**Planetary test rover with a science camera head**

**Who needs it and why**
- Our institute's robotics team builds its own vehicles for field campaigns on volcanic ground that resembles the Moon.
- It needs a small wheeled rover that drives itself, maps the terrain and photographs rock. We build two a year.

**Driving**
- 1 m/s on level ground; climb 15° of loose ash with full payload.
- Turn on the spot and drive sideways.
- Keep every wheel on the ground when one stands 180 mm higher than the wheel across from it.
- Clear 180 mm stones under the body.

**Seeing**
- Carry our cameras: three for navigation, two science cameras with nine 25 mm filters each, one narrow-angle and one thermal.
- Stereo baselines: at least 80 mm for navigation and 450 mm for science.
- Lenses never below 800 mm from the ground.
- Look all round, 35° up and 40° down.

**Size, mass, payload**
- At most 850 mm wide and 1300 mm long with the wheels straight, and 1200 mm high.
- 30 kg with batteries, without payload.
- 5 kg payload on the deck.

**Power**
- Two hours at an average of 200 W.
- Use our field packs: 127 x 112 x 62 mm, 1.4 kg, 28.8 V, 208 Wh, 10 A. Changing a pack must not shut down the computers.

**Safety**
- Emergency stop on the vehicle and by radio, following ISO 13850.
- After a stop it must not run away on the 15° slope.

**Environment**
- Fine ash, sharp lava, light rain, up to 35 °C.

**Must fit**
- The passive half of our 62 mm round tool coupler, reachable at the rear.
- Three 82 mm tag plates and five 25 mm tracking balls, visible to other robots.

## Design

## What slope, weight and stones ask for

I size for 39 kg: 34 kg of rover, which is my estimate, and 5 kg of payload. That is 383 N. With a rolling resistance of 0.15 in ash, 15° needs 383 × (0.26 + 0.145) = 155 N. The other load case is a bogie standing on one wheel, which then carries half the weight, 191 N. Side load at the ground is taken as half of that, 96 N.

## Choices that set the layout

| Question | Chosen | Alternative, and why it loses |
|---|---|---|
| Wheels | Four, on a front and a rear cross bogie | Six on rockers: two more legs and wheels at 2.1 kg add 4.2 kg |
| Bogie pivots | Driven through springs | Free pivots: both lie lengthwise, so nothing would hold the body level |
| Twelve main axes | One drive module | A drive per task: three or four designs in tiny numbers |
| Tyres | Sprung sheet steel | Air tyres: sharp lava cuts them |
| Wires to the head | Slip ring | A cable loop twists a full loom at each pan |
| Shells | Printed | Laminate: moulds for two sets a year |

## Bogies that follow the ground

The track is 596 mm and each bogie swings ±20°, so its wheels may differ in height by 596 × sin 20° = 204 mm.

The drive turns a 20-tooth pinion against a 100-tooth wheel. Five times 5 N m, less mesh loss, gives 24 N m. Across the track that moves 24 / 0.596 = 40 N from one wheel to the other.

Two opposed spiral springs join gear and shaft. At about 1.5 N m per degree each, they reach 24 N m at their 8° stops. Their outer ends are pinned, which roughly doubles the bending moment in the coil: 6 × 2 × 13,000 / (7.7 × 5.9²) = 580 MPa. An encoder on the shaft, read against the drive's own angle, shows the wind-up, and so the torque.

The pivot shaft runs in bearings 140 mm apart. Weight and side load on one wheel make √(191² + 96²) = 214 N, and when the bogie leans this can act square to the 563 mm from pivot to ground. Beside the outer bearing the 20 mm shaft, bored to 12, then sees 42 N m of bending and 120 N m of twist, together 164 MPa. The flats under the stop lever, 17 mm across, are weaker and notched; their stress has yet to be worked out.

Each tube's axis meets the steering axis, so with the rover level, wheel weight bends the tube but doesn't twist it. The 214 N acts up to 529 mm from the node socket's mouth: 113 N m, or 169 MPa in the 26 x 1.5 carbon tube. The node socket's thin part, where the tube starts, sees up to 214 N × 556 mm = 119 N m. Aluminium is soft near a weld, and in a socket of 30 mm outside this would make 110 MPa, with little or no margin for shocks. The node sockets therefore measure 34 mm, which brings it down to 48 MPa. The cup sockets, at 30 mm, see up to 214 N × 357 mm = 76 N m, or 70 MPa. That leaves out the notch of their 14 mm cable window, close to the weld, which must be calculated too. Both joints have to be load-tested.

The node's barrel ends 4.7 mm past its sockets, which leaves room for the weld. The nose covers meet 3 mm above the pivot's axis; with the seam level with the axis, the rear brow cover would strike the sockets as it slides on. It clears them by 1.4 mm, and so do the covers' edges when the bogie swings.

## One drive for twelve axes

Wheels, steering, bogies, pan and tilt share a 38 mm frameless motor and a 100:1 strain-wave set. The motor's 0.07 N m becomes about 5 N m after losses.

| Axis | Needs | Has |
|---|---|---|
| Wheel, 15° | 155 / 4 × 0.118 = 4.6 N m | 5 rated |
| Steering, half the weight on one wheel | 0.8 × 191 × 0.134 / 4 = 5.1 N m | 6.8 peak |
| Tilt, 2.9 kg head, 100 mm off balance | 2.8 N m | 5 rated |

The steering axis passes through the middle of the tread, which keeps scrub low. Turning on the spot needs atan(452 / 298) = 57°, driving sideways 90°; the range is ±90°.

The output runs on two 40 x 52 angular-contact bearings. The worst place is steering: if the bogie's lean turns all 214 N square to the leg, 302 mm below the bearings, that is 65 N m. Back to back, at a contact angle of 25°, the pair's base is 7 + 46 × tan 25° = 28 mm, so each row takes 2.3 kN, against a static rating of 4.5 kN.

Every drive is hollow. A thin tube brings the output's angle back to the encoder board at the foot.

## Wheels for ash and lava

The tread is a 0.7 mm band, 134 mm wide, with twelve toothed grousers. A serrated rib of 118 mm radius carries the wheel on hard ground. Three C-shaped spokes give it spring. At 535°/s the rim moves at 1.1 m/s.

## Body, power and dust

Four 12 mm bulkheads, two side plates, belly and deck form a narrow spine. It carries the bogies, so the outer shells bear no driving loads. Over the 124 mm between bulkheads, a 150 N payload shock puts about 12 MPa in the 4 mm deck.

Two packs give 416 Wh. Computers, radio, fans and cameras draw 91 W. Level driving takes 57 N × 1 m/s, about 95 W at 60 % efficiency. Each pack has its own fuse and ideal diode, so one can be changed while the other runs the rover. Motors then get 5 A instead of 14 A.

Fans draw air through washable foam. At an estimated 3.4 l/s in all, 71 W in the body warms it by 17 K.

## A bar that keeps the cameras aligned

All seven cameras sit on one 4 mm aluminium bench, and the head's shells carry none. The navigation baseline is 90 mm, the science baseline 500 mm. A filter wheel turns in front of each science camera. Tags and tracking balls stand round the mast and the coupler sits behind the rear pivot.

## Materials and processes for two a year

| Pieces | Material | Process, and what it asks |
|---|---|---|
| Drive housings | 7075 | Turned; the carrier's bearing seats and gear pilot in one chucking |
| Legs, yoke | 7075 | Milled; round inside corners |
| Nodes, cups, sockets | 6061 | Turned, coped, welded; tubes bonded in a jig |
| Bulkheads | 6061 | Milled; dowels set the pivot height |
| Side plates, deck, belly, bench | 6061 sheet | Laser-cut, flat |
| Bogie shafts, gears | 42CrMo4 | Turned, hobbed, teeth hardened |
| Bogie springs, stop levers | Wear steel 450 HB | Cut, milled and ground as sold, so no distortion from hardening |
| Tread, rib, grousers | Spring steel 301 | Laser-cut; tread rolled, grousers bent to a 2 mm radius |
| Spokes | 42CrMo4, 5 mm | Laser-cut, root milled, hardened |
| Shells, covers, ducts | PA12 | Powder-printed; mostly 2 mm walls |

Motors, strain-wave sets, bearings, carbon tubes, computers, slip ring and switches are bought.

## Cables through moving joints

Two 5.4 mm looms pass side by side through each pivot shaft's 12 mm bore. At the corner, a free loop of 240 mm lets the leg steer. It must lie close to the cup; each corner is steered from stop to stop after dressing.

## Assembly and service

Drives and wheels are built on the bench. Belly, bogie ends and side plates make the frame; then come batteries, legs, deck with mast, pod shells, head and covers. The doors go on last. Each hangs on two hooks and has two captive screws, so a pack is reached without lifting the deck. A hatch opens over the boards.

## Check against the brief

| Target | Verdict |
|---|---|
| 1 m/s | 1.1 m/s at 28.8 V, but missed on nearly empty packs: at 24 V it is 1.1 × 24 / 28.8 = 0.9 m/s. The wheel motors need a faster winding, its current to be worked out; then to be tested |
| 15° in ash | To be tested. An even share is 4.6 of 5 N m, but the lower wheels carry more weight and need more when the upper ones slip. Their share must be calculated from the centre of gravity; above 5 N m, the wheels need stronger motors |
| Turn on the spot, sideways | Met, ±90° |
| 180 mm across a bogie | Met, 204 mm |
| 180 mm under the body | Met, 210 mm below the screw heads |
| Cameras, baselines | Met, seven, with nine 25 mm filters for each science camera; 90 and 500 mm |
| Lens height | Met, about 865 mm at the lowest lens rim, at full down-tilt |
| View | Met, ±180°, 40° up, 45° down |
| Size | Met, 730 x 1140 mm, about 1090 mm high with the head fully down, when its back stands highest |
| 30 kg | Missed: about 34 kg. The aluminium frame is the first place to save: bulkheads and legs must get lighter, and so must the 1.7 kg main computer, by how much has to be worked out. If that doesn't yield 4 kg and what the brakes add, what may the rover weigh? |
| 5 kg payload | Deck and drive loads allow for it; the mount's screws under side shocks are to be tested |
| 2 h at 200 W | 416 Wh for 400 Wh; to be tested, as losses and ageing can use up the 4 %. If they do, it takes a third pack, whose room and 1.4 kg aren't in the model |
| Pack change | To be tested, with motors limited |
| Emergency stop | Button and radio cut motor power; conformity isn't shown. ISO 13850 asks for yellow behind the red button, but the hatch is white and must change; the circuit's performance level, at least c, is to be worked out, then tested |
| No runaway at 15° | Missed. There are no brakes: shorted windings let it creep, so it is parked with its wheels across the slope. After an emergency stop nothing can turn them, so each wheel drive needs a spring-applied brake, to be sized and then tested on the slope; it makes these four drives longer and heavier, and its room beside the spokes, its wires in the pivot's bore and the current that holds it open have to be checked |
| Ash, rain, 35 °C | To be tested. Air in the body reaches about 35 + 17 = 52 °C, which the bought units must be rated for; the head's open slots for yoke arms and cable need seals |
| Coupler, tags, balls | Fitted; visibility from all round to be tested |

The other weak spots are the bogie springs' fatigue life, the welded sockets under shock, and the bench's sag as the head tilts. Before release, the springs must be cycled between their stops and the sag calculated.

The model below still has wheel drives without brakes and with too slow a winding, a white hatch behind the stop button, open slots in the head, and its full weight. Before it is released for building, the brakes, the faster winding, the yellow behind the button and the head's seals must be in, and the weight must be down to 30 kg or to what the institute then allows.

design.py (build123d, millimetres) builds the pieces and their assembly, and ends with product, the parts list, where each made piece names the folder of its shop programs. Its other words: bodies: what moves as one, the first standing still; joins: how the copies of a body hold; joints: a tree, each at 0 in the pose drawn; stops: copies that meet at the end of a range; couples: gears, screws, belts and cables; followers: pushed along until they touch; rolls: how it runs on the floor; springs: their two ends; order: each copy with the way it comes from, and how far; show: about six seconds of the product at work; along: threaded on before the wire is fixed; carries: the load of its use; yearly: how many are made in a year; spec: the ratings, loads, sizes and flows of such a product; drives: what moves each axis; tools: tool points with their payload; harnesses: wires and cables with their ends, holds and runs, cut to length. Part 1 of 5:

FILE: design.py
"""Lightweight Rover Unit with the science camera bar: two sprung bogies, four steered wheels, a pan-tilt mast. The nose points to -y."""
import functools
import math

from build123d import *


# ---- Axes
TRACK, WHEELBASE = 596, 904
AXLE_Z, PIVOT_Z, STEER_Z, PAN_Z, TILT_Z = 118, 478, 338, 788, 937
NODE_Y, TIP_Z = 282, 326  # where a bogie tube's axis meets the pivot and the steering axis
MAST_Y, TILT = -166, 27
BOGIE_SWING, WIND_UP, STEER_SWING, PAN_SWING, TILT_SWING = 20, 8, 90, 180, (-40, 45)
OVERRUN, PAD_OVERRUN = 3, 1  # degrees from the end of a range to its hard or its padded stop
STOP_PIN, STOP_PAD, DOWEL = (5, 24), (10, 8), (3, 10)  # diameter, length
PIN_SEAT, PIN_TIGHT = 8, .02  # how deep and how tight these pins sit
PRINT_PLAY = .3  # round a printed piece

# ---- Drive module, the same on all twelve axes; z runs from the foot to the drum's end.
# A turned profile lists (diameter, z) or (diameter, z, chamfer).
RATIO = 100
FOOT_D, FOOT_BORE, DRUM_D, FLANGE_D, FLANGE_Z, FLANGE_T = 36, 24, 56, 76, 63, 3
FOOT_BOLTS, NECK_BOLTS, SPLINE_BOLTS, BOSS_BOLTS, FLANGE_BOLTS = (30, 4, 45), (43.5, 6, 0), (35, 4, 45), (15, 6, 0), (66, 6, 30)  # circle, count, first angle
NECK_Z, BOARD_Z, DRUM_Z, SEAL_Z, OUTPUT_BEARING_Z, ROTOR_BEARING_Z, BOSS_Z = 7, 12.5, 22, 23, 29, 32, (63, 69.5)
OUTPUT_Z = OUTPUT_BEARING_Z + 7  # the middle of two 71808 bearings, back to back
BOARD_RING, BOARD_RING_Z = (33, 1.5), 11.3  # an O-ring, squeezed by a fifth, presses the encoder board on its shoulder
FOOT = [(FOOT_BORE, 0, .3), (FOOT_D - .03, 0, .5), (FOOT_D - .03, NECK_Z), (48, NECK_Z, .3), (48, 11), (39.17, 11), (39.17, BOARD_Z - .2, .3), (36.4, BOARD_Z - .2),
        (36.4, BOARD_RING_Z), (33.2, BOARD_RING_Z), (33.2, 9.5), (FOOT_BORE, 9.5, .3)]
SPLINE_PILOT, SPLINE_Z, KEEPER_Z = 31, 46.5, 42.2  # the H6 pilot and the face of a size 11 circular spline, and the pilot's floor
CLAMP_THREAD, CLAMP_Z = (40, .75), OUTPUT_BEARING_Z + 14  # 6g, so the bearings pass it; it runs on 0.5 under them, twice their width tolerance
HARD_COAT = .05  # the carrier's hard anodising, which adds its thickness to a diameter
SEAL_LAND = 42 - HARD_COAT  # coated, it is the 42 h11 that the lip of a 42x48 shaft seal runs on
CARRIER = [(39.2, 11, .4), (48, 11, .3), (48, DRUM_Z - 1, .3), (SEAL_LAND, DRUM_Z - 1), (SEAL_LAND, OUTPUT_BEARING_Z, .3), (40.01, OUTPUT_BEARING_Z), (40.01, CLAMP_Z - 1), (CLAMP_THREAD[0], CLAMP_Z - .8),
           (CLAMP_THREAD[0], SPLINE_Z, .5), (SPLINE_PILOT, SPLINE_Z, .3), (SPLINE_PILOT, KEEPER_Z), (21, KEEPER_Z, .4), (21, ROTOR_BEARING_Z),
           (19, ROTOR_BEARING_Z), (19, 30.5), (36.4, 30.5), (36.4, 27), (38, 27), (38, 13.5), (39.2, 13.5)]  # its inside
BEARING_NUT = [(CLAMP_THREAD[0], CLAMP_Z, .3), (43, CLAMP_Z), (43, CLAMP_Z + .5), (47, CLAMP_Z + .5), (47, SPLINE_Z - .2, .3), (CLAMP_THREAD[0], SPLINE_Z - .2)]
ROTOR_KEEPER = [(19, KEEPER_Z), (SPLINE_PILOT - .08, KEEPER_Z, .3), (SPLINE_PILOT - .08, SPLINE_Z - 2.2, .3), (19, SPLINE_Z - 2.2)]
DRUM_HOLE = 10
DRUM = [(53, DRUM_Z), (DRUM_D - .04, DRUM_Z, .5), (DRUM_D - .04, FLANGE_Z), (FLANGE_D, FLANGE_Z, .3), (FLANGE_D, FLANGE_Z + FLANGE_T, .3), (DRUM_D - .04, FLANGE_Z + FLANGE_T), (DRUM_D - .04, 73, .5),
        (45, 73), (43, 75), (30, 75), (27, 76.5), (20.5, 76.5), (20.5, 73.5), (DRUM_HOLE, 73.5), (DRUM_HOLE, 70.5), (20, 70.5), (20, 68, .3), (49, 68), (49, 43), (52, 43), (52, 29.4),
        (52.25, 28.7), (52.25, 27.7), (53, 27.7)]
SEAL_NUT = [(48, DRUM_Z, .3), (51.9, DRUM_Z), (51.9, SEAL_Z), (53, 23.4), (53, 27.4, .4), (51.8, 27.4), (51.8, OUTPUT_BEARING_Z, .3), (46, OUTPUT_BEARING_Z), (46, 26), (48, 26)]  # M53 x 0.75
NUT_THREAD = (53, .75)
ROTOR_BORE = 10
ROTOR_SHAFT = [(ROTOR_BORE, 19), (13, 19, .3), (13, 27), (14.4, 27), (14.4, ROTOR_BEARING_Z), (12.01, ROTOR_BEARING_Z), (12.01, 41.6), (11.76, 41.9), (11.76, 53), (ROTOR_BORE, 53)]
DOG_W, DOG_H, NOTCH_W, NOTCH_H = 3, 2.5, 4, 1  # the shaft's driving slot and the nut's spanner notches
SENSE_D, SENSE_BORE, SENSE_Z = 9, 7.8, 5.5  # the head's loom fills 44 % of this bore
SENSE_TUBE = [(SENSE_BORE, SENSE_Z), (SENSE_D - .03, SENSE_Z, .3), (SENSE_D - .03, BOSS_Z[1]), (19.97, BOSS_Z[1]), (19.97, 70.5, .3), (SENSE_BORE, 70.5, .5)]
OUTPUT_RING, SENSOR_R = (9.05, 13, 9, 12), 8.6  # bore, diameter, from, to; it gives 43 to 102 mT at its sensor on the board's back, and the rotor under 1
MAGNET_HOLDER = [(SENSE_BORE, 4.5, .7), (13, 4.5, 1), (13, OUTPUT_RING[2]), (SENSE_D, OUTPUT_RING[2], .3), (SENSE_D, SENSE_Z), (SENSE_BORE, SENSE_Z)]
LOOM_GUIDE = [(SENSE_BORE, 70.7), (DRUM_HOLE + .05, 70.7, .3), (DRUM_HOLE + .05, 76.5), (24, 76.5), (24, 79, 1), (14, 79), (10.8, 78.5), (8.6, 77.3), (SENSE_BORE, 75.8)]
ENCODER_D, ENCODER_T, ENCODER_HOLE, PLUG_R, PLUG_ROOM = 39, 1, 10, 9.8, (14, 8)
PHASE_R, PHASE_HOLE, PHASE_ANGLES, HALL_HOLE, HALL_ANGLES = 15, 1.1, (345, 320, 295), .8, (150, 163, 176, 189, 202)  # the stator's pins

# ---- Wheel; z is the axle, 0 in the middle of the tread, outboard positive.
TREAD_R, TREAD_T, TREAD_W, TREAD_SEAM, SCALLOP = 111, .7, 134, .2, (22, 14, 2.5)
RIB_T, RIB_TEETH, RIB_TOOTH = 2.5, 96, 1.5
GROUSERS, GROUSER_T, GROUSER_W, GROUSER_H, GROUSER_HEEL = 12, .5, 9, 4, 5
GROUSER_BEND = 4 * GROUSER_T  # the tightest that spring-hard strip takes
GROUSER_GAPS, GROUSER_GAP = (-62, -32, 32, 62), (16, 10, 1.2)  # between the blade's teeth: where; mouth, floor, depth
RIVET_Z, RIVET_D = (-61, -48, -14, 14, 48, 61), 2
SPOKES, SPOKE_T, SPOKE_W, SPOKE_FOOT, SPOKE_SCREW_Z, SPOKE_SCREW_R = 3, 5, (4.5, 7.5), (-44, 53), (-36, -20, -6), (31, 38)  # width and foot: at the toe, at the heel
SPOKE_ARCS = 90, 75  # outside and inside of the C
SPOKE_LIP, SPOKE_RELIEF = (4.5, 5.5), 1.4  # the root's lip over the hub's rim: width, length; the round in its corner
HUB_D, HUB_T, HUB_SEAT, HUB_NOTCH = 82, 9, 1.5, (43, 10)
HUB_GROOVE = (6, 3.2)  # for the heads of the spoke's screws: width, depth
HUB = [(DRUM_D, 0, .5), (HUB_D, 0), (HUB_D, HUB_T), (DRUM_D, HUB_T)]
HUB_FOOT_X = -62
HUB_Z = HUB_FOOT_X + FLANGE_Z + FLANGE_T
SEAT_ANGLE = 15
SPOKE_R, SPOKE_ROOT = TREAD_R - TREAD_T - .03, HUB_Z + HUB_T - HUB_SEAT

# ---- Leg, about the steering axis; x is outboard, z from the ground.
LEG_W, RING_H, KNEE_R, COVER_T = 40, 30, 30, 1.5
RING_Z = STEER_Z - FLANGE_Z
LEG_TOP, LEG_OUT, LEG_IN, SHIN_Z, ANKLE_X, PAD_X = RING_Z + 28, -123, -98, 210, -83, HUB_FOOT_X + 2
CHANNEL_W, CHANNEL_R = 29, 5.5
CHANNEL = [(103.5, 298, -101), (103.5, 192, -92), (103.5, 170, -80), (103.5, 146, -67), (280, 298, -74)]  # cable way: z from, z to, floor x
LEG_CABLE_X, ARM_BORE, GROMMET_HOLE, COVER_SCREW_Y, COVER_SCREW_Z = -56, 16, 12, 17.2, (245, 190, 150)
STEER_STOP_R, STEER_LUG = 32, (68, 8, 5)  # the ring's pin; the cup's two lugs: across them, width, height
SHIN_LEAN = math.degrees(math.atan2(ANKLE_X - LEG_OUT, SHIN_Z - AXLE_Z + LEG_W / 2))

# ---- Bogie; its pieces lie along the pivot, z measured outward from the rover's middle.
TUBE_D, TUBE_WALL, SOCKET_D, SOCKET_BORE = 26, 1.5, 30, 21
TUBE_RUN = Vector(TRACK / 2, TIP_Z - PIVOT_Z, WHEELBASE / 2 - NODE_Y)
TUBE_SWEEP, TUBE_DROP = (math.degrees(math.asin(abs(v) / TUBE_RUN.length)) for v in (TUBE_RUN.Z, TUBE_RUN.Y))
NODE_SOCKET, CUP_SOCKET = (16, 38, 70, 34), (20, 64, 98, SOCKET_D)  # start, tube seat and mouth along the tube; outside diameter
CABLE_WINDOW = (40, 62, 14)  # from, to, width
GLAND, LOOM_D = Plane((SOCKET_D / 2 - 2, 0, sum(CABLE_WINDOW[:2]) / 2), z_dir=(-.6, 0, 1)), 5.4
CLIP_Z, CLIP_STUD, CLIP_RISE, CABLE_D = .5, 4.5, 4.2, 4
TUBE_L = round(TUBE_RUN.length - NODE_SOCKET[1] - CUP_SOCKET[1] - .7, 1)
NODE_D, NODE_CABLE_D, CUP_D, CUP_TOP, CUP_SLOPE, CAP_BORE, CAP_H = 48, 18, 54, 12, 15, 7, 30
OUTER_Y, INNER_Y, BULKHEAD_T, BULKHEAD_W = 250, 114, 12, 152
NODE_END = 56  # leaves 4.7 beside the sockets for their weld
NODE = [(20.03, 0, .4), (23.5, 0), (23.5, 2), (NODE_D, 2, .5), (NODE_D, NODE_END, .3), (40, NODE_END, .4), (40, 12), (20.03, 12, .5)]
NODE_CAP = [(37, -5), (39.9, -5, .4), (39.9, 0), (50, 0), (50, 2), (45, 4.5), (42, 4.5), (38, 3.2), (0, 3.2), (0, 1.5), (37, 1.5)]
CUP = [(49, -21, .5), (STEER_LUG[0], -21), (STEER_LUG[0], STEER_LUG[2] - 21), (CUP_D, STEER_LUG[2] - 21), (CUP_D, 20), (48, 20), (48, 4), (FOOT_BORE, 4), (FOOT_BORE, 0), (FOOT_D, 0), (FOOT_D, -3, .5), (49, -3)]
CUP_CAP = [(21, 0), (42, 0, .3), (42, 6, 2.5), (23.5, 6), (20, 15), (12, 17), (10, CAP_H, .3), (CAP_BORE, CAP_H), (CAP_BORE, 13), (16, 13), (21, 4)]
OUTER_SEAT, INNER_SEAT, IDLER_SEAT, PINION_SEAT = 37, 30, 28, 21.98  # bearings 6904, 6903, 6902 and 6900
FLOAT = 1  # the 6903, beside the encoder, locates the pivot; the 6904 slides in its seat, this far off the floor
RETAINER, RETAINER_BOLTS = (27, 45, 2), (37, 3, 30)  # over the 6903's outer ring: bore, diameter, thickness
NODE_BOLTS, PINION_ROOM = (30, 6, 0), 18
SHAFT_END, FLATS_Z, FLATS_AF, SHAFT_THREAD = 102, (227.8, 249), 17.03, (17, 1)
PIVOT_SHAFT = [(12, SHAFT_END + .6), (14, SHAFT_END), (16.98, SHAFT_END, .6), (16.98, FLATS_Z[0]), (20.01, FLATS_Z[0], .4), (20.01, 274), (39, 274, .3), (39, 278, .3), (12, 278, 1.5)]
COLLAR_L = 4
COLLAR = [(17.1, 0, .3), (19.8, 0), (19.8, 2.4), (26, 2.4), (26, COLLAR_L, .3), (17.1, COLLAR_L, .3)]
PIVOT_WASHER = [(20.1, 0, .3), (28, 0, .3), (28, 2), (23.5, 2), (23.5, 4), (20.1, 4, .3)]
MODULE, PINION_TEETH, WHEEL_TEETH, GEAR_W, GEAR_Z, BACKLASH = 1, 20, 100, 10, 213, .06
GEAR_GAP = MODULE * (PINION_TEETH + WHEEL_TEETH) / 2
BOGIE_FOOT_Z = INNER_Y + BULKHEAD_T - 2
PINION_Z = GEAR_Z - BOGIE_FOOT_Z
SHANK_AF, SHANK_Z, BOSS_D, JOURNAL_Z = 12, (77.5, PINION_Z - 1), 22, OUTER_Y - BOGIE_FOOT_Z
PINION_HUB = [(DRUM_D, 66, .5), (FLANGE_D, 66, .3), (FLANGE_D, 71, .3), (60, 71), (60, 80, 1), (BOSS_D, 80), (BOSS_D, SHANK_Z[1], .5), (SHANK_AF, SHANK_Z[1], 1), (SHANK_AF, 77), (DRUM_D, 77)]
PINION = [(0, SHANK_Z[0]), (13.6, SHANK_Z[0], 1), (13.6, SHANK_Z[1]), (17, SHANK_Z[1]), (MODULE * (PINION_TEETH + 2), PINION_Z), (MODULE * (PINION_TEETH + 2), PINION_Z + GEAR_W),
          (13, PINION_Z + GEAR_W), (13, JOURNAL_Z - .5), (9.99, JOURNAL_Z - .5), (9.99, JOURNAL_Z + 6.5, .8), (0, JOURNAL_Z + 6.5)]
GEAR_HUB_D, GEAR_HUB_L, GEAR_BORE = 31, 19, 34.99
GEAR = [(26, -GEAR_HUB_L, .4), (GEAR_HUB_D, -GEAR_HUB_L, .5), (GEAR_HUB_D, -3), (40, -3, .5), (40, 0), (MODULE * (WHEEL_TEETH + 2), 0), (MODULE * (WHEEL_TEETH + 2), GEAR_W),
        (GEAR_BORE, GEAR_W, .4), (GEAR_BORE, 0), (29, 0), (23, -3), (23, 5 + FLOAT / 2 - GEAR_HUB_L), (26, 5 + FLOAT / 2 - GEAR_HUB_L)]  # a pressed 6003 bearing locates it, and a 6803 floats
GEAR_WEB, GEAR_ARM = (23, 45), (5, 20)  # the windows' radii; the width of a plain arm and of the pin's
ANGLE_HEAD, ANGLE_HEAD_BOLTS, ANGLE_HEAD_Y, ANGLE_RING = (36, 16, 8), (26, 0), -22, (20.05, 39, 8.5, 12.5)  # the bogie's own encoder; ring: bore, diameter, from, to
SLEEVE_D, SLEEVE_BORE, SLEEVE_Z, ANGLE_RING_Z = 20, 17.2, (INNER_Y + 7, GEAR_Z - GEAR_HUB_L), INNER_Y + BULKHEAD_T + ANGLE_RING[3]
PIVOT_SLEEVE = [(SLEEVE_BORE, SLEEVE_Z[0]), (SLEEVE_D, SLEEVE_Z[0], .3), (SLEEVE_D, ANGLE_RING_Z), (22, ANGLE_RING_Z), (22, ANGLE_RING_Z + 3, .3), (SLEEVE_D, ANGLE_RING_Z + 3),
                (SLEEVE_D, SLEEVE_Z[1], .3), (SLEEVE_BORE, SLEEVE_Z[1])]  # its shoulder sets the encoder's gap
GEAR_SPACER = [(SLEEVE_BORE, 5 - GEAR_HUB_L), (SLEEVE_D, 5 - GEAR_HUB_L, .3), (SLEEVE_D, 0, .3), (SLEEVE_BORE, 0)]
SPRING_T, SPRING_W, SPRING_RADII, SPRING_HUB, LEVER_T, SHIM_T = 7.7, 5.9, (24, 30, 36), 14, 4.6, 1  # ground from plate 8 and 5; 1.5 N m a degree each
SPRING_ROOT, SPRING_BRIDGE = (2.5, 110), 7  # the round that ends the gap between hub and first turn: radius, angle on that turn; the radius behind it
PIN_R, PIN_D, PIN_L, STOP_SLOT_DEPTH = 42, 8, 45, 9
PIN_HOLE, PIN_EYE = PIN_D - .03, PIN_D + .1
GUARD_R, GUARD_HOOD_R, GUARD_NECK, GUARD_Z, GUARD_BOLTS = 57, 43, 16, (184, 207), (126, 2, 0)  # z: the hood's mouth, the back wall

# ---- Body
SPINE, DECK_Z, DECK_T, BELLY_Z, BELLY_T, SIDE_T = 82, 583, 4, 212, 2, 2
SEAM_Y, SEAM, WALL, NODE_CLEAR = 123, 1.4, 2, 34
NOSE_SPLIT, NOSE_SEAM = [(SPINE, 484), (66, 484), (55, PIVOT_Z + 3)], .8  # x, z: the seam between brow and chin steps down toward the node, and lets the rear brow slide past the node's sockets
SEAL_T, SEAM_FLANGE = 2, 7  # closed-cell foam, squeezed by a quarter or more in the seams round each door; the flange that carries it
GUTTER_Y, COAX_NOTCH = 210, (552, 2.4)  # where the deck's seals end and its gutters begin; height and width of the antenna lead's way
SIDE_X = BULKHEAD_W / 2
FRAME_TOP, FRAME_LOW = DECK_Z - DECK_T, BELLY_Z + BELLY_T
POD_ROWS = [(BELLY_Z, 158, 172, 150, 198, 40), (415, 280, 257, 268, 283, 42), (469, 278, 257, 266, 283, 42), (521, 276, 222, 226, 254, 42), (DECK_Z, 212, 102, 196, 110, 12)]  # z, nose y, corner x and y, flank x, corner radius
CHINE = ((93, BELLY_Z), (320, 374))
EYE_Y, EYE_MOUTH, EYE_FLOOR = (284, 243), [(88, 456), (88, 362), (205, 362), (292, 420), (292, 450)], [(100, 449), (100, 374), (162, 374), (182, 402), (182, 449)]
MESH_T, MESH_HOLE, MESH_PITCH, MESH_LAP = .8, 2.5, 3.4, 1.5
MAT_T, MAT_SLOT, MAT_MOUTH = 6, 6.3, 5  # the filter mat behind each mesh, the pocket that grips both, and its mouth, behind which the mat springs open
DUCT_WALL, DUCT_ROWS = 1.5, [(-196, 150, 420), (-130, 114, 407)]  # y, outer x, top z
DOOR_STEP = (96, 244, 70)  # latch recess: wall x, ceiling z, half length
DOOR_BOLTS = [(-25, 235), (25, 235)]
LUG_X, LUG_W, LUG_H, QUARTER_LUGS, BELLY_LUG = 68, 12, 8, (140, 192), 140
HOOK_Y, HOOK_W, HOOK_T, HOOK_DROP, SILL_Z = 70, 15, 5, 3, 568  # a door hangs in two notches of its side plate
NOSE_LEAN = math.degrees(math.atan2(POD_ROWS[1][1] - POD_ROWS[0][1], POD_ROWS[1][0] - BELLY_Z))
CHIN = Plane((0, -POD_ROWS[0][1], BELLY_Z), (1, 0, 0), (0, -math.cos(math.radians(NOSE_LEAN)), -math.sin(math.radians(NOSE_LEAN))))  # the nose's sloping face
FACET_V, FACET_LEAN, FACET = 216, 13, [(40, 0), (72, 8)]  # the flat under the node: its start up the slope, its lean; x and height of its flank
FACET_PLANE = Plane(Location(CHIN) * Pos(0, FACET_V) * Rot(FACET_LEAN - NOSE_LEAN, 0, 0))
CHIN_SCREW_X, CHIN_SCREW_V, CHIN_SLOT, CHIN_DEPTH = 76, (45, 90), (24, 112), 3
CHIN_BOLTS, BROW_BOLTS = [(-20, 428), (20, 428)], [(-66, 505), (66, 505)]
CHIN_NOTCHES, CHIN_NOTCH = (4, 36), (18, 10, 1)  # along the lower edge: count, pitch; width, height, depth
PORT_WINDOW = [(-64, 90), (42, 90), (42, 136), (-28, 136), (-28, 182), (-64, 182)]
NET_PORT, USB_PORT, BUTTON_PORT = (-46, 163, 22), (-12, 106, 16), (0, 170, 16)  # across, up the slope, hole
PANEL_SPOTS, SPOT_DEPTH = [(-54, 115, 10), *((x, 127, 6) for x in (-32, -12, 8, 28)), *((x, 114, 6) for x in (-32, 8, 28))], .4  # the panel's round marks: across, up the slope, diameter
SOCKET_L = 28
DECK_END, CROWN_X, CROWN_Z, APRON_Z = OUTER_Y + BULKHEAD_T, 58, 531, 420
CROWN = [(SIDE_X, APRON_Z), (SIDE_X, CROWN_Z), (CROWN_X, FRAME_TOP), (-CROWN_X, FRAME_TOP), (-SIDE_X, CROWN_Z), (-SIDE_X, APRON_Z)]
OUTER_BOLT_Z, INNER_BOLT_Z, EDGE_BOLT_X = (432, 518), (240, 340, 440, 555), 46
DOWEL_SLOT = 2  # the travel of a dowel in its slot
CROWN_POCKETS = [[(-60, 540), (-22, 540), (-40, 566), (-50, 566)], [(60, 540), (50, 566), (40, 566), (22, 540)], [(-20, 553), (20, 553), (32, 570), (-32, 570)]]
INNER_WINDOWS = [(0, 277, 120, 100), (0, 392, 120, 104), (-44, 510, 32, 106), (44, 510, 32, 106)]  # x, z, width, height
OUTER_POCKETS = [(-46, 474, 24, 84), (46, 474, 24, 84)]
SIDE_OUTLINE = [(128, FRAME_LOW), (128, 260), (215, 345), (DECK_END, APRON_Z), (DECK_END, 526), (218, SILL_Z), (128, SILL_Z), (128, FRAME_TOP),
                (HOOK_Y + 10, FRAME_TOP), (HOOK_Y + 10, SILL_Z), (HOOK_Y - 10, SILL_Z), (HOOK_Y - 10, FRAME_TOP)]  # half of it
FUSE_WINDOWS = [(0, 366, 134, 18), (63, 318, 20, 40)]  # behind the pack, over the power board's fuse holders
SIDE_WINDOWS = [(0, 425, 196, 28), (-195, 541, 50, 26), (195, 541, 50, 26), (-56, 500, 64, 64), (56, 500, 64, 64)]  # y, z, width, height
BATTERY, BATTERY_Z, TRAY_T, TRAY_FLANGE, TRAY_TAB = (127, 112, 62), 328, 1.5, 22, 16  # the size of a BB-2590 pack
TRAY_ROOM, BATTERY_PAD, BATTERY_PAD_X = (BATTERY[0] + 1, BATTERY[1] + 4, BATTERY[2] + .5), (15, 50, 3), 46  # the foam is squeezed by a third
TRAY_BOLTS, STRAP_BOLTS, STRAP_W, STRAP_T = [(-45, -70), (45, -70)], [(0, -70), (0, 70)], 25, 1.2
RESISTOR, RESISTOR_BOLTS, RESISTOR_BASE, RESISTOR_Y = (65, 48, 24), (35, 37), 3.5, -75
SERVO_BOARD, SERVO_BOLTS, SERVO_AT = (100, 100, 1.6), (90, 90), (56, 500)
POWER_BOARD, BAY_BOLTS, BAY_Z = (170, 120, 2), (160, 110), 328
UNIT, UNIT_BOLTS, UNIT_AT = (90, 90, 36), (70, 70), (180, 470)
COMPUTER, IMU, IMU_BOLTS = (180, 160, 56), (42, 58, 24), (32, 48)
FAN, FAN_BOLTS, FAN_AT = (60, 60, 15), (50, 50), (162, 375)
GRILLE_W, GRILLE_PITCH, GRILLE_SLOTS = 7.5, 11, (34, 52, 56, 52, 34)  # finger guard of each fan
SPACER_H, SUPPORTS = 8, (70, 112)
LACING_BARS = [(84, 561), (84, 445), (100, 335)]  # y, z, front and rear
STOP_AT, DECK_CABLES_AT, AERIAL_AT = (24, 44), [(29, -91), (46, -91)], (47, -243)
HATCH, HATCH_LID, HATCH_BOLTS = (110, 152), (128, 164, 2), (119, 90)  # over the boards and their plugs
MOUNT_Y, MOUNT_W, MOUNT_T, MOUNT_H, MOUNT_EAR, MOUNT_BOLTS = (88, 246), 76, 2, 18, 44, [(x, y) for x in (-20, 20) for y in (100, 225)]
COUPLING_Y, COUPLING_T, COUPLING_BOLTS, STRUT_D, STRUTS = 430, 3, (40, 4, 45), 12, [(-44, 48), (44, 48)]
COUPLING = [(24, 0), (62, 0, .5), (62, 48), (58, 50), (58, 56), (62, 58), (62, 68, 1.5), (55, 68, .5), (55, 8), (24, 8)]

# ---- Mast, markers and antennas
MAST_D, MAST_WALL, MAST_Z, MAST_BOLTS, MAST_WINDOW = 40, 2, (DECK_Z + 32, 766), (60, 4, 45), (19, 16)
MAST_FOOT = [(34, 0), (76, 0, .5), (76, 8, .5), (47, 8), (47, 64, .5), (MAST_D + .2, 64, .5), (MAST_D + .2, 32), (34, 32)]
MAST_TUBE = [(MAST_D - 2 * MAST_WALL, 0), (MAST_D - .03, 0, .5), (MAST_D - .03, MAST_Z[1] - MAST_Z[0], .5), (MAST_D - 2 * MAST_WALL, MAST_Z[1] - MAST_Z[0])]
CONE_TOP, CONE_SCREW, CONE_DOG = 54, (4, 8), (2.5, 2)
CONE = [(MAST_D, -48, .5), (44, -48), (44, -37), (50, -35), (50, -27), (44, -22), (44, -17), (42, -16), (74, CONE_TOP, .5), (57, CONE_TOP, .5), (57, DRUM_Z - 1, .8), (49, DRUM_Z - 1), (49, 4),
        (FOOT_D, 4, .5), (FOOT_D, 0), (FOOT_BORE, 0), (FOOT_BORE, -5, .5), (36.5, -5), (36.5, MAST_Z[1] - PAN_Z), (MAST_D, MAST_Z[1] - PAN_Z)]
PAN_RING, PAN_TAB, PAN_PIN_R, PAN_PLAY = (DRUM_D + .3, 69, 5), (6, 38), 32, 10  # bore, diameter, thickness; the tab's width and reach; degrees of lost motion
SLIP_D, SLIP_L, SLIP_Z, SLIP_STUB, SLIP_CHANNEL = 22, 45, -26, (7.4, 10), (7, 10)  # the slip ring under the pan drive; its rotor's stub; floor and width of the pan cable's way past it
SLIP_HOLDER = [(11.4, -.5, .5), (FOOT_BORE - PRINT_PLAY, -.5, .5), (FOOT_BORE - PRINT_PLAY, -5), (28, -5), (28, SLIP_Z - 24, 1), (SLIP_D + .2, SLIP_Z - 24, .5), (SLIP_D + .2, SLIP_Z), (11.4, SLIP_Z)]
FORK_Z, FORK_H = SLIP_Z + 2, 4
PAN_MAGNET_HOLDER = [(SENSE_BORE, FORK_Z, .3), (10, FORK_Z, .3), (10, MAGNET_HOLDER[0][1]), *MAGNET_HOLDER[1:]]
MARKER, MARKER_FRAME, MARKER_T, MARKER_R, MARKER_Z, MARKER_LEAN = 82, 104, 1, 68, 665, 33
SHELF_Z, STAND_BOLTS, STAND_GRIP, MARKER_ANGLES, CABLE_ANGLE = 620, (104, 3, 90), 8.6, (270, 30, 150), 64
STAND_BEAM, STAND_HOLES = (18, DECK_Z + 5, DECK_Z + 21), [(34, 5), (52, 5), (66, -5)]  # width, from, to; the holes of the crossbeam
BALL_D, HIGH_BALLS, LOW_BALLS, BALL_Z = 25, [(94, -206), (-78, -218), (-9, -104)], [(-144, -179), (103, -292)], (737, 604)
WING_Z, CAN_AT, CAN = 574, (180, -328), (43, 75)
WING_ROOT, WING_TIP, WING_BOLTS = (86, -250), (207, -350), [(36, -222), (50, -222)]
SMA_D, SMA_PITCH = 6.35, .706  # SMA, 1/4-36
SMA_JACK = [(0, -10), (4, -10), (4, -6), (9, -6), (9, -DECK_T), (SMA_D, -DECK_T), (SMA_D, 8, .4), (0, 8)]
CROWN_BOLT_Z, WING_FOOT_T = (551, 565), 6
AERIAL_RUN = Vector(108, -230, 124)

# ---- Yoke and camera bar; the bar's origin lies on the tilt axis.
YOKE_D, YOKE_Z, YOKE_H, ARM_X, ARM_T, ARM_W, ARM_BEVEL, ARM_BOLTS = 82, 843, 22, 72, 14, 32, (9, 30), [(-8, 856), (8, 856)]
YOKE_SKIRT = PAN_Z + FLANGE_Z + FLANGE_T - YOKE_Z
TILT_FOOT_X = ARM_X + ARM_T - FLANGE_Z
CHEEK_T, CHEEK_R, CHEEK_TOP, CHEEK_BOLT_Z, IDLER_X = 8, 22, 48, (-17.5, 30, 42), -69
TRUNNION_WEB, TILT_STOP_R = (7, 15), 19
TRUNNION = [(51, 0, .5), (FLANGE_D, 0, .3), (FLANGE_D, FLANGE_T, .3), (DRUM_D - .04, FLANGE_T), (DRUM_D - .04, TRUNNION_WEB[1], .5), (18.5, TRUNNION_WEB[1]), (18.5, 20), (15.01, 20), (15.01, 28, .5),
            (10, 28), (10, TRUNNION_WEB[0]), (51, TRUNNION_WEB[0])]
POD_X, POD_Z, FACE_Y, BACK_Y, BLEND_R = 250, 36, -61, 102, 25
HEAD_SEAM_JOG, HEAD_SEAM = [(-14, 4), (-40, 30)], .6  # y, z: the seam steps forward on the side of each pod
HEAD_ROWS = [(-76, 70, -38, 58), (-20, 72, -45, 66), (50, 68, -35, 66), (124, 57, -4, 58)]  # y, pod radius, the bar's bottom and top
FILTERS, FILTER_R, FILTER_D, FILTER_Y = 9, 45, 25, -70
FILTER_WHEEL = [(4.02, 0), (120, 0, .3), (120, 3, .3), (14, 3), (14, 16, .5), (5, 16), (4.02, 15.7)]
NAV_AT, WIDE_AT, NARROW_AT, THERMAL_AT = [(-45, -10), (0, 11), (45, -10)], [(-POD_X, POD_Z - FILTER_R), (POD_X, POD_Z - FILTER_R)], (-141, -10), (141, -10)
WINDOW_D, NARROW_D, THERMAL_D, POD_WINDOW = 38, 42, 50, (44, 37)
BENCH_Y, BENCH_T, BENCH_X, BENCH_Z = -44, 4, 270, (-27, 52)
CAMERA, CAMERA_BOLTS, STEPPER_BOLTS, STEPPER_THREAD = 29, (22, 22), (16, 16), 2.5
CAMERA_SIZES = {"Navigation": (CAMERA, 13), "Wide-angle": (CAMERA, 45), "Narrow-angle": (40, 55), "Thermal": (44, 40)}  # side, depth
HUB_BOX, HUB_AT, HUB_BOLTS = (104, 30, 40), (-150, 34), (90, 18)
STAYS, STAY_D, STAY_Y, FACE_BOSSES = [(45, 43), (222, 43)], 8, 90, [(34, 32), (106, 8), (172, 8)]

# ---- Plugs and their pins
DRIVE_PINS, BUS_PINS = ["U", "V", "W", "GND", "+3V3", "GND", "DATA_A", "DATA_B"], ["VM", "+12V_LOGIC", "CANH", "GND", "RUN", "CANL"]
CHANNEL_PITCH, SERVO_PLUG_Y = 30, 42
OUTLETS = {  # on the power board: reference, plug, x, y, nets, amps
    "left battery": ("J1", "XT30", -76, 2, ["GND", "PACK1"], 10),
    "right battery": ("J2", "XT30", -76, -22, ["GND", "PACK2"], 10),
    **{f"{corner} servos": (f"J{3 + k}", "Micro-Fit 2x3", 54 - 36 * k, 50, [f"VM_{k + 1}", *BUS_PINS[1:]], 4.7) for k, corner in enumerate(("front left", "front right", "rear right", "rear left"))},
    "Power button": ("J7", "JST PH 3", -66, -50, ["BUTTON", None, "ON"], .1),
    "Stop button": ("J8", "JST PH 2", -42, -50, ["+12V_STOP", "LOOP"], .4),
    "Realtime computer": ("J9", "JST XH 4", -27, -50, ["+12V_RT", "GND", "CANH", "CANL"], .7),
    "Stereo processor": ("J10", "JST XH 2", -11, -50, ["+12V_STEREO", "GND"], .7),
    "left fan": ("J11", "JST XH 2", 2, -50, ["+12V_FAN1", "GND"], .13),
    "right fan": ("J12", "JST XH 2", 15, -50, ["+12V_FAN2", "GND"], .13),
    "Network radio": ("J13", "JST XH 2", 28, -50, ["+12V_RADIO", "GND"], .5),
    "Camera hub": ("J14", "JST XH 2", 41, -50, ["+12V_HEAD", "GND"], 1.7),
    "Stop receiver": ("J15", "JST PH 4", 56, -50, ["+12V_REMOTE", "GND", "LOOP", "RUN"], .1),
    "Main computer": ("J16", "Micro-Fit 2x1", 71, -50, ["+12V_MAIN", "GND"], 3.8),
    "Brake resistor": ("J17", "Micro-Fit 2x1", 76, 16, ["VM", "DUMP"], 3.8),
}

# ---- Metric threads: pitch, clearance hole, cap head diameter. Cap screws are 12.9; all threads of the drives, wheels, bogies and mast get thread locker.
PITCH = {2: .4, 2.5: .45, 3: .5, 4: .7, 5: .8}
CLEAR = {2: 2.4, 2.5: 2.7, 3: 3.4, 4: 4.5, 5: 5.5}
CAP_HEAD = {2: 3.8, 2.5: 4.5, 3: 5.5, 4: 7, 5: 8.5}
INSERT_D, INSERT_L, CLINCH_D, LEAD_IN = 4, 4, 4.2, .5
UP, DOWN = (Align.CENTER, Align.CENTER, Align.MIN), (Align.CENTER, Align.CENTER, Align.MAX)
CUT = Mode.SUBTRACT


# ================================================================ Features that many pieces share
def corners(profile):
    """A turned profile as (radius, z) points, with its chamfers cut."""
    points, out = [Vector(p[0] / 2, p[1]) for p in profile], []
    for k, (p, here) in enumerate(zip(profile, points)):
        ends = [here + (points[i] - here).normalized() * p[2] for i in (k - 1, (k + 1) % len(points))] if len(p) > 2 else [here]
        out += [(round(v.X, 4), round(v.Y, 4)) for v in ends]
    return out


def outline(points, radius=0, plane=Plane.XY, grow=0):
    """A polygon with rounded corners."""
    if sum(a[0] * b[1] - a[1] * b[0] for a, b in zip(points, [*points[1:], points[0]])) < 0:
        points = points[::-1]
    with BuildSketch(plane) as sketch:
        Polygon(*points, align=None)
        if grow:
            offset(amount=grow, kind=Kind.INTERSECTION)
        if radius:
            fillet(sketch.vertices(), radius + grow)
    return sketch.sketch


def turn(profile, mode=Mode.ADD):
    revolve(outline(corners(profile), plane=Plane.XZ), Axis.Z, mode=mode)


def rod(d, z0, z1, mode=Mode.ADD):
    with Locations((0, 0, z0)):
        Cylinder(d / 2, z1 - z0, align=UP, mode=mode)


def seat(d, floor, mouth):
    """A fitting bore with a lead-in at its mouth."""
    rod(d, *sorted((floor, mouth)), CUT)
    with Locations(facing((0, 0, mouth), (0, 0, mouth - floor), (1, 0, 0))):
        Cone(d / 2, d / 2 + LEAD_IN, LEAD_IN, align=DOWN, mode=CUT)


def block(x, y, z, mode=Mode.ADD):
    with Locations(tuple(sum(span) / 2 for span in (x, y, z))):
        Box(*(abs(span[1] - span[0]) for span in (x, y, z)), mode=mode)


def facing(point, normal, across=None):
    return Location(Plane(point, x_dir=across, z_dir=normal))


def circle_of(bolts, z=0, way=1):
    d, count, first = bolts
    return [Rot(0, 0, first + 360 * k / count) * facing((d / 2, 0, z), (0, 0, way), (1, 0, 0)) for k in range(count)]


def square_of(bolts, z=0, way=1, centre=(0, 0)):
    return [facing((centre[0] + a * bolts[0] / 2, centre[1] + b * bolts[1] / 2, z), (0, 0, way), (1, 0, 0)) for a, b in ((1, 1), (-1, -1), (-1, 1), (1, -1))]


def drill(places, d, depth):
    """Holes that enter against each place's z."""
    with Locations(*places):
        Cylinder(d / 2, depth, align=DOWN, mode=CUT)


def tap(places, d, depth):
    """Blind threads, with the tap drill three pitches deeper."""
    drill(places, d, depth)
    drill(places, d - PITCH[d], depth + 3 * PITCH[d])


def pin_seats(places, d, depth=PIN_SEAT):
    """Reamed blind holes for pressed pins."""
    drill(places, d - PIN_TIGHT, depth + 1)


def polar(r, degrees):
    return r * math.cos(math.radians(degrees)), r * math.sin(math.radians(degrees))


def pad_angles(r, pin_d, middle, swing):
    """Where the two pads lie that a pin on that radius meets, just past the ends of its swing."""
    beyond = PAD_OVERRUN + 2 * math.degrees(math.asin((pin_d + STOP_PAD[0]) / 4 / r))
    return middle + swing[0] - beyond, middle + swing[1] + beyond


def arc_slot(r, angles, width):
    with BuildSketch() as slot:
        SlotArc(Edge.make_circle(r, Plane.XY, *angles), width)
    return slot.sketch


def both_sides(half):
    return [*half, *((-a, b) for a, b in half[::-1])]


def bent_strip(points, t, radius, plane):
    """The section of a bent sheet, from the corners of its middle line."""
    with BuildSketch(plane) as sketch:
        with BuildLine() as line:
            FilletPolyline(*points, radius=radius + t / 2)
        trace(line_width=t)
    return sketch.sketch


def tooth_gaps(teeth, z, first):
    """The gaps of a 20 degree involute gear; the first lies at that angle."""
    pitch_r, pressure = MODULE * teeth / 2, math.radians(20)
    base, root, tip = pitch_r * math.cos(pressure), pitch_r - 1.25 * MODULE, pitch_r + 1.1 * MODULE
    start = max(base, root)

    def flank(r, side):
        roll = math.acos(min(base / r, 1))
        return polar(r, side * math.degrees((math.pi * MODULE / 2 + BACKLASH) / (2 * pitch_r) + math.tan(roll) - roll - math.tan(pressure) + pressure))

    with BuildSketch() as gap:
        with BuildLine():
            for side in (1, -1):
                ThreePointArc(*(flank(r, side) for r in (start, (start + tip) / 2, tip)))
            Line(flank(tip, 1), flank(tip, -1))
            Polyline(*dict.fromkeys([flank(start, 1), flank(root, 1), flank(root, -1), flank(start, -1)]))
        make_face()
    return [face for k in range(teeth) for face in (Pos(0, 0, z) * Rot(0, 0, first + 360 * k / teeth) * gap.sketch).faces()]


def make_turned(profile):
    with BuildPart() as piece:
        turn(profile)
    return piece.part


def make_ring(bore, d, z0, z1):
    return make_turned([(bore, z0), (d, z0), (d, z1), (bore, z1)])


# ================================================================ Drive module
def plug_room():
    return windows([(0, -PLUG_R, *PLUG_ROOM)], 2.2)


def make_drive_foot():
    with BuildPart() as foot:
        turn(FOOT)
        extrude(plug_room(), BOARD_Z, mode=CUT)
        drill(circle_of(FOOT_BOLTS, 0, -1), 3, 9.5)
        drill(circle_of(NECK_BOLTS, NECK_Z, -1), CLEAR[2], 4)
    return foot.part


def make_drive_carrier():
    """The output's journal, the rotor's bore and the circular spline's pilot and face are cut in one chucking."""
    with BuildPart() as carrier:
        turn(CARRIER)
        tap(circle_of(NECK_BOLTS, 11, -1), 2, 6)
        drill(circle_of(SPLINE_BOLTS, SPLINE_Z), CLEAR[2.5], SPLINE_Z - KEEPER_Z)
        tap(circle_of(SPLINE_BOLTS, KEEPER_Z), 2.5, 5.8)
    return carrier.part


def make_bearing_nut():
    """Closes the inner rings of the output bearings, whatever their width, and so gives the pair its preload."""
    top = BEARING_NUT[-1][1]
    with BuildPart() as nut:
        turn(BEARING_NUT)
        block((-30, 30), (-NOTCH_W / 2, NOTCH_W / 2), (top - NOTCH_H, top), CUT)
    return nut.part


def make_rotor_keeper():
    """Lies under the circular spline, and keeps the rotor's bearings in."""
    return make_turned(ROTOR_KEEPER)


def make_drive_drum():
    with BuildPart() as drum:
        turn(DRUM)
        drill(circle_of(FLANGE_BOLTS, FLANGE_Z + FLANGE_T), CLEAR[3], FLANGE_T)
        drill(circle_of(BOSS_BOLTS, 73.5), CLEAR[2.5], 3)
    return drum.part


def make_seal_nut():
    with BuildPart() as nut:
        turn(SEAL_NUT)
        block((-30, 30), (-NOTCH_W / 2, NOTCH_W / 2), (DRUM_Z, DRUM_Z + NOTCH_H), CUT)
    return nut.part


def make_rotor_shaft():
    with BuildPart() as shaft:
        turn(ROTOR_SHAFT)
        block((-8, 8), (-DOG_W / 2, DOG_W / 2), (53 - DOG_H, 53), CUT)
    return shaft.part


def make_sense_tube():
    """Brings the output's angle back through the encoder board, and shields wires from the rotor. The flexspline's screws clamp its flange in the drum's pilot."""
    with BuildPart() as tube:
        turn(SENSE_TUBE)
        drill(circle_of(BOSS_BOLTS, 70.5), CLEAR[2.5], 1)
    return tube.part


HOLDER_SCREW = facing((6.5, 0, 7.2), (1, 0, 0))


def make_magnet_holder(profile=MAGNET_HOLDER):
    with BuildPart() as holder:
        turn(profile)
        drill([HOLDER_SCREW], 2, 3)
    return holder.part


def make_pan_magnet_holder():
    """Its forked tail takes the slip ring's rotor along, with play."""
    with BuildPart() as holder:
        add(make_magnet_holder(PAN_MAGNET_HOLDER))
        block((-8, 8), (-DOG_W / 2, DOG_W / 2), (FORK_Z, FORK_Z + FORK_H), CUT)
    return holder.part


def make_loom_guide():
    """The flared mouth of the pan drive's bore."""
    return make_turned(LOOM_GUIDE)


def make_encoder_board():
    with BuildPart() as board:
        rod(ENCODER_D, 0, ENCODER_T)
        rod(ENCODER_HOLE, 0, ENCODER_T, CUT)
        for angles, d in ((PHASE_ANGLES, PHASE_HOLE), (HALL_ANGLES, HALL_HOLE)):
            drill([(*polar(PHASE_R, a), ENCODER_T) for a in angles], d, ENCODER_T)
    return board.part


def make_stator():
    with BuildPart() as stator:
        turn([(24, 16.5), (35, 16.5, 1), (35, 20), (37.95, 20), (37.95, 27), (35, 27), (35, 30, 1), (24, 30), (24, 27), (22, 27), (22, 20), (24, 20)])
        for angles, d in ((PHASE_ANGLES, 1), (HALL_ANGLES, .6)):
            with Locations(*(polar(PHASE_R, a) for a in angles)):
                rod(d, BOARD_Z - 1.2, 16.5)
    return stator.part


def make_wave_generator():
    with BuildPart() as cam:
        turn([(11.8, 42, .3), (14.4, 42), (14.4, 45.5), (27, 45.5, .3), (27, 51.5, .5), (16, 51.5), (16, 53), (11.8, 53)])
        for side in (1, -1):
            block((side * 5.05, side * 6.5), (.02 - DOG_W / 2, DOG_W / 2 - .02), (53.2 - DOG_H, 53))
    return cam.part


def make_flexspline():
    low, high = BOSS_Z
    with BuildPart() as cup:
        turn([(27.2, 45), (28, 45), (28, low + .5), (19.97, low + .5), (19.97, high, .3), (10, high, .3), (10, low), (27.2, low)])
        drill(circle_of(BOSS_BOLTS, high), 2.5, high - low)
    return cup.part


def make_circular_spline():
    with BuildPart() as spline:
        turn([(28.3, SPLINE_Z - 2), (SPLINE_PILOT - .02, SPLINE_Z - 2, .3), (SPLINE_PILOT - .02, SPLINE_Z), (40, SPLINE_Z), (40, 51.5, .3), (28.3, 51.5)])
        drill(circle_of(SPLINE_BOLTS, 51.5), 2.9, 5)
    return spline.part


def make_lip_seal():
    return make_turned([(43, 0), (48, 0), (48, 3), (46.4, 3), (46.4, 1), (44.4, 1), (43, 3), (41.8, 2.6)])


# ================================================================ Wheel
def round_tread(count, first, r, heights):
    """Places that face outward from the tread; their y runs along the axle."""
    return [Rot(0, 0, first + 360 * k / count) * facing((r, 0, z), (1, 0, 0), (0, 1, 0)) for k in range(count) for z in heights]


def make_tread():
    """A rolled band whose edges are scalloped between the grousers."""
    mouth, floor, deep = SCALLOP
    with BuildPart() as tread:
        Cylinder(TREAD_R, TREAD_W)
        Cylinder(TREAD_R - TREAD_T, TREAD_W, mode=CUT)
        with BuildSketch(*(Plane(p) for p in round_tread(GROUSERS, SEAT_ANGLE, TREAD_R + 1, [0]))):
            Polygon((-floor, TREAD_W / 2 - deep), (floor, TREAD_W / 2 - deep), (mouth, TREAD_W / 2), (-mouth, TREAD_W / 2), align=None)
            mirror(about=Plane.XZ)
        extrude(amount=-8, mode=CUT)
        drill(round_tread(GROUSERS, 0, TREAD_R + 1, RIVET_Z), RIVET_D + .1, 3)
        drill(round_tread(SPOKES, SEAT_ANGLE, TREAD_R + 1, SPOKE_SCREW_Z), CLEAR[2], 3)
        with Locations(*round_tread(1, -SEAT_ANGLE, TREAD_R, [0])):
            Box(TREAD_SEAM, TREAD_W, 4, mode=CUT)
    return tread.part


def make_tread_rib():
    """The serrated ring round the middle of the tread; the grousers pass under it."""
    step = 360 / RIB_TEETH
    notch = [(-1, -.5), (GROUSER_H + .3, -.5), (GROUSER_H + .3, 1.2), (1, 2.4), (1, GROUSER_W + .6), (-1, GROUSER_W + .6)]
    with BuildPart() as rib:
        with BuildSketch():
            Polygon(*(polar(AXLE_Z - low * RIB_TOOTH, step * (k + part)) for k in range(RIB_TEETH) for part, low in ((.1, 0), (.6, 0), (.85, 1))), align=None)
            Circle(TREAD_R + .1, mode=CUT)
            with PolarLocations(TREAD_R, GROUSERS):
                Polygon(*((r, v - GROUSER_HEEL) for r, v in notch), align=None, mode=CUT)
        extrude(amount=RIB_T)
    return rib.part


def grouser_gap(y):
    """The corners of a gap in the blade, as (y, depth under its edge)."""
    mouth, floor, deep = GROUSER_GAP
    return [(y + a, b) for a, b in both_sides([(mouth / 2, -1), (mouth / 2, 0), (floor / 2, deep)])]


def make_grouser():
    blade = GROUSER_T / 2 - GROUSER_HEEL
    with BuildPart() as grouser:
        extrude(bent_strip([(GROUSER_W - GROUSER_HEEL, GROUSER_T / 2), (blade, GROUSER_T / 2), (blade, GROUSER_H)], GROUSER_T, GROUSER_BEND, Plane.XZ), TREAD_W / 2, both=True)
        for y in GROUSER_GAPS:
            extrude(outline([(a, GROUSER_H - b) for a, b in grouser_gap(y)], plane=Plane.YZ), GROUSER_W, both=True, mode=CUT)
        drill([(0, y, GROUSER_T) for y in RIVET_Z], RIVET_D + .1, GROUSER_T)
    return grouser.part

def make_spoke():
    """A C-shaped spring with a long foot across the tread, which bears 1 kN at mid-tread; x is the wheel's radius, y its axle.
    Its lip sets that load on the hub's rim. Two M3 at 3.5 kN keep the root shut to 15 N m (210 N sideways), and reach their proof load at 52 N m (750 N)."""
    (toe, heel), (thin, deep), rim, inner = SPOKE_FOOT, SPOKE_W, HUB_D / 2, DRUM_D / 2 + .1
    lip, tip = rim + SPOKE_LIP[0], SPOKE_ROOT - SPOKE_LIP[1]
    crook, neck = (SPOKE_R - deep, heel - deep), (lip, SPOKE_ROOT + 14)
    with BuildPart() as spoke:
        with BuildSketch() as sketch:
            with BuildLine():
                Polyline(neck, (lip, tip), (rim + LEAD_IN, tip), (rim, tip + LEAD_IN), (rim, SPOKE_ROOT), (inner, SPOKE_ROOT), (inner, SPOKE_ROOT + 9))
                RadiusArc((inner, SPOKE_ROOT + 9), (SPOKE_R, heel), SPOKE_ARCS[0])
                Polyline((SPOKE_R, heel), (SPOKE_R, toe), (SPOKE_R - thin, toe), (SPOKE_R - thin, 0), crook)
                RadiusArc(neck, crook, SPOKE_ARCS[1])
            make_face()
            for corner in (crook, neck):
                fillet(sketch.vertices().sort_by_distance((*corner, 0))[0], 8)
            with Locations((rim, SPOKE_ROOT - SPOKE_RELIEF)):
                Circle(SPOKE_RELIEF, mode=CUT)
        extrude(amount=SPOKE_T / 2, both=True)
        tap([facing((r, SPOKE_ROOT, 0), (0, -1, 0)) for r in SPOKE_SCREW_R], 3, 6.5)
        drill([facing((SPOKE_R, y, 0), (1, 0, 0)) for y in SPOKE_SCREW_Z], 2, thin)
    return spoke.part


def make_hub_ring():
    seats = ((DRUM_D + HUB_D) / 2, SPOKES, SEAT_ANGLE)
    with BuildPart() as hub:
        turn(HUB)
        drill(circle_of((2 * HUB_NOTCH[0], GROUSERS, 0), HUB_T), HUB_NOTCH[1], HUB_T)
        for places, size in ((circle_of(seats, HUB_T), (SPOKE_T + .2, HUB_SEAT)), (circle_of(seats, 0, -1), HUB_GROOVE)):
            with Locations(*places):
                Box(20, *size, align=DOWN, mode=CUT)
        drill([p for r in SPOKE_SCREW_R for p in circle_of((2 * r, SPOKES, SEAT_ANGLE), HUB_T)], CLEAR[3], HUB_T)
        drill(circle_of(FLANGE_BOLTS, HUB_T), 3, HUB_T)
    return hub.part


# ================================================================ Leg
def leg_side(grow=0):
    """The leg seen from the front; grow moves its back outward by the cover."""
    low, lean = AXLE_Z - LEG_W / 2, math.radians(SHIN_LEAN)
    knee = (LEG_OUT - grow, LEG_TOP + grow)
    with BuildSketch(Plane.XZ) as side:
        Polygon((0, LEG_TOP + grow), knee, (LEG_OUT - grow, SHIN_Z - grow * math.tan(lean / 2)), (ANKLE_X - grow / math.cos(lean), low), (PAD_X, low), (PAD_X, low + LEG_W),
                (LEG_IN, SHIN_Z), (LEG_IN, RING_Z), (0, RING_Z), align=None)
        for corner, radius in ((knee, KNEE_R + grow), ((LEG_IN, RING_Z), 10.5), ((LEG_IN, SHIN_Z), 20)):
            fillet(side.vertices().sort_by_distance((*corner, 0))[0], radius)
    return side.sketch


def leg_plan():
    with BuildSketch() as plan:
        Circle(FLANGE_D / 2)
        Rectangle(10 - LEG_OUT, LEG_W, align=(Align.MAX, Align.CENTER))
        fillet(plan.vertices().filter_by_position(Axis.X, -FLANGE_D / 2, -1), 6.5)
    return plan.sketch


def leg_back(width):
    """What is cut off the leg, seen along the axle, to leave it round at the hub."""
    with BuildSketch(Plane.YZ.offset(PAD_X)) as back:
        with Locations((0, AXLE_Z)):
            Rectangle(2 * width, width, align=(Align.CENTER, Align.MAX))
            Circle(width / 2, mode=CUT)
    return back.sketch


def cover_screws(lift):
    def on_back(y, z):
        lean = SHIN_LEAN * (z < SHIN_Z)
        x, dz = polar(-1, lean)
        return facing((LEG_OUT + (SHIN_Z - z) * math.tan(math.radians(lean)), y, z), (x, 0, dz)) * Pos(0, 0, lift)
    return [on_back(y, z) for z in COVER_SCREW_Z for y in (-COVER_SCREW_Y, COVER_SCREW_Y)]


HUB_DRIVE = facing((HUB_FOOT_X, 0, AXLE_Z), (1, 0, 0), (0, 1, 0))
STEER_DRIVE = facing((0, 0, STEER_Z), (0, 0, -1), (1, 0, 0))
STEER_PINS = [Pos(*polar(STEER_STOP_R, side * math.degrees(math.atan2(TUBE_RUN.Z, TUBE_RUN.X))), RING_Z + RING_H) for side in (1, -1)]  # the stop pin takes the seat opposite the bogie tube


def make_leg():
    with BuildPart() as leg:
        extrude(leg_side(), FLANGE_D / 2, both=True)
        extrude(leg_plan(), STEER_Z, mode=Mode.INTERSECT)
        rod(FLANGE_D, RING_Z, RING_Z + RING_H)
        extrude(leg_back(LEG_W), LEG_OUT - PAD_X, mode=CUT)
        seat(DRUM_D, RING_Z, RING_Z + RING_H)
        tap([STEER_DRIVE * p for p in circle_of(FLANGE_BOLTS, FLANGE_Z)], 3, 8)
        for z0, z1, floor in CHANNEL:
            with BuildSketch(Plane.YZ.offset(floor)):
                with Locations((0, (z0 + z1) / 2)):
                    RectangleRounded(CHANNEL_W, z1 - z0, CHANNEL_R)
            extrude(amount=LEG_OUT - floor, mode=CUT)
        with Locations(HUB_DRIVE):
            seat(FOOT_D, 0, 2)
            rod(FOOT_BORE, -5, 0, CUT)
            drill(circle_of(FOOT_BOLTS), CLEAR[3], 5)
        drill([facing((floor, 0, (z0 + z1) / 2), (-1, 0, 0))], ARM_BORE, LEG_CABLE_X + ARM_BORE / 2 - floor)
        drill([(LEG_CABLE_X, 0, LEG_TOP)], GROMMET_HOLE, 14)
        pin_seats(STEER_PINS, STOP_PIN[0])
        tap(cover_screws(0), 2, 5.5)
    return leg.part


def make_leg_cover():
    with BuildPart() as cover:
        extrude(leg_side(COVER_T), LEG_W / 2, both=True)
        extrude(leg_side(), LEG_W, both=True, mode=CUT)
        block((LEG_OUT + KNEE_R + 2, 1), (-LEG_W, LEG_W), (RING_Z, STEER_Z), CUT)
        extrude(leg_back(LEG_W), LEG_OUT - PAD_X, mode=CUT)
        drill(cover_screws(COVER_T), CLEAR[2], COVER_T)
    return cover.part


# ================================================================ Bogie
# Node, cups and sockets are welded, and the tubes bonded, in a jig that holds the pivot's bore and both drive seats.
def socket_profile(start, seat, mouth, d):
    return [(SOCKET_BORE, start), (d, start), (d, mouth, .5), (TUBE_D + .3, mouth, .4), (TUBE_D + .3, seat), (SOCKET_BORE, seat, .5)]


def make_node():
    with BuildPart() as node:
        turn(NODE)
        drill(circle_of(NODE_BOLTS, 12), 4, 10)
        with Locations(*(facing((0, 0, NODE_Y - DECK_END), (side * TUBE_RUN.X, TUBE_RUN.Y, TUBE_RUN.Z)) for side in (1, -1))):
            rod(NODE_CABLE_D, 14, 40, CUT)
    return node.part


def make_node_socket():
    """Coped to the node's barrel."""
    with BuildPart() as socket:
        turn(socket_profile(*NODE_SOCKET))
        Cylinder(NODE_D / 2, 100, rotation=(0, 90 - TUBE_SWEEP, 0), mode=CUT)
    return socket.part


def cable_window(play=0):
    near, far, width = CABLE_WINDOW
    with BuildSketch(Plane.YZ) as window:
        with Locations((0, (near + far) / 2)):
            SlotOverall(far - near - play, width - play, rotation=90)
    return window.sketch


def make_cup_socket():
    """Coped to the steering cup; both cables leave by the window on top."""
    with BuildPart() as socket:
        turn(socket_profile(*CUP_SOCKET))
        Cylinder(CUP_D / 2, 100, rotation=(0, 90 - TUBE_DROP, 0), mode=CUT)
        extrude(cable_window(), SOCKET_D, mode=CUT)
    return socket.part


def make_cable_gland():
    """Shuts the socket's window against dust, and grips the loom"""
    with BuildPart() as gland:
        extrude(cable_window(PRINT_PLAY), SOCKET_D)
        rod(SOCKET_D + 1, *CABLE_WINDOW[:2], Mode.INTERSECT)
        rod(SOCKET_BORE, *CABLE_WINDOW[:2], CUT)
        with Locations(GLAND):
            Cylinder(LOOM_D / 2, SOCKET_D, mode=CUT)
    return gland.part


def make_bogie_tube():
    return make_ring(TUBE_D - 2 * TUBE_WALL, TUBE_D, 0, TUBE_L)


def make_node_cap():
    return make_turned(NODE_CAP)


CLIP = facing((-CUP_D / 2, 0, CLIP_Z), (-1, 0, 0), (0, 1, 0))


def cup_plan():
    """The cup with the two lugs that end the steering."""
    across, wide, _ = STEER_LUG
    angle = 180 - STEER_SWING - OVERRUN - math.degrees(math.asin((wide + STOP_PIN[0]) / 2 / STEER_STOP_R))
    with BuildSketch(Plane.XY.offset(CUP[0][1])) as plan:
        Circle(CUP_D / 2)
        for side in (1, -1):
            Rectangle(across / 2 + 1, wide, side * angle, (Align.MIN, Align.CENTER))
        fillet([v for v in plan.vertices() if math.hypot(v.X, v.Y) < CUP_D / 2 + 1 and abs(v.Y) > 1], 2.2)
    return plan.sketch
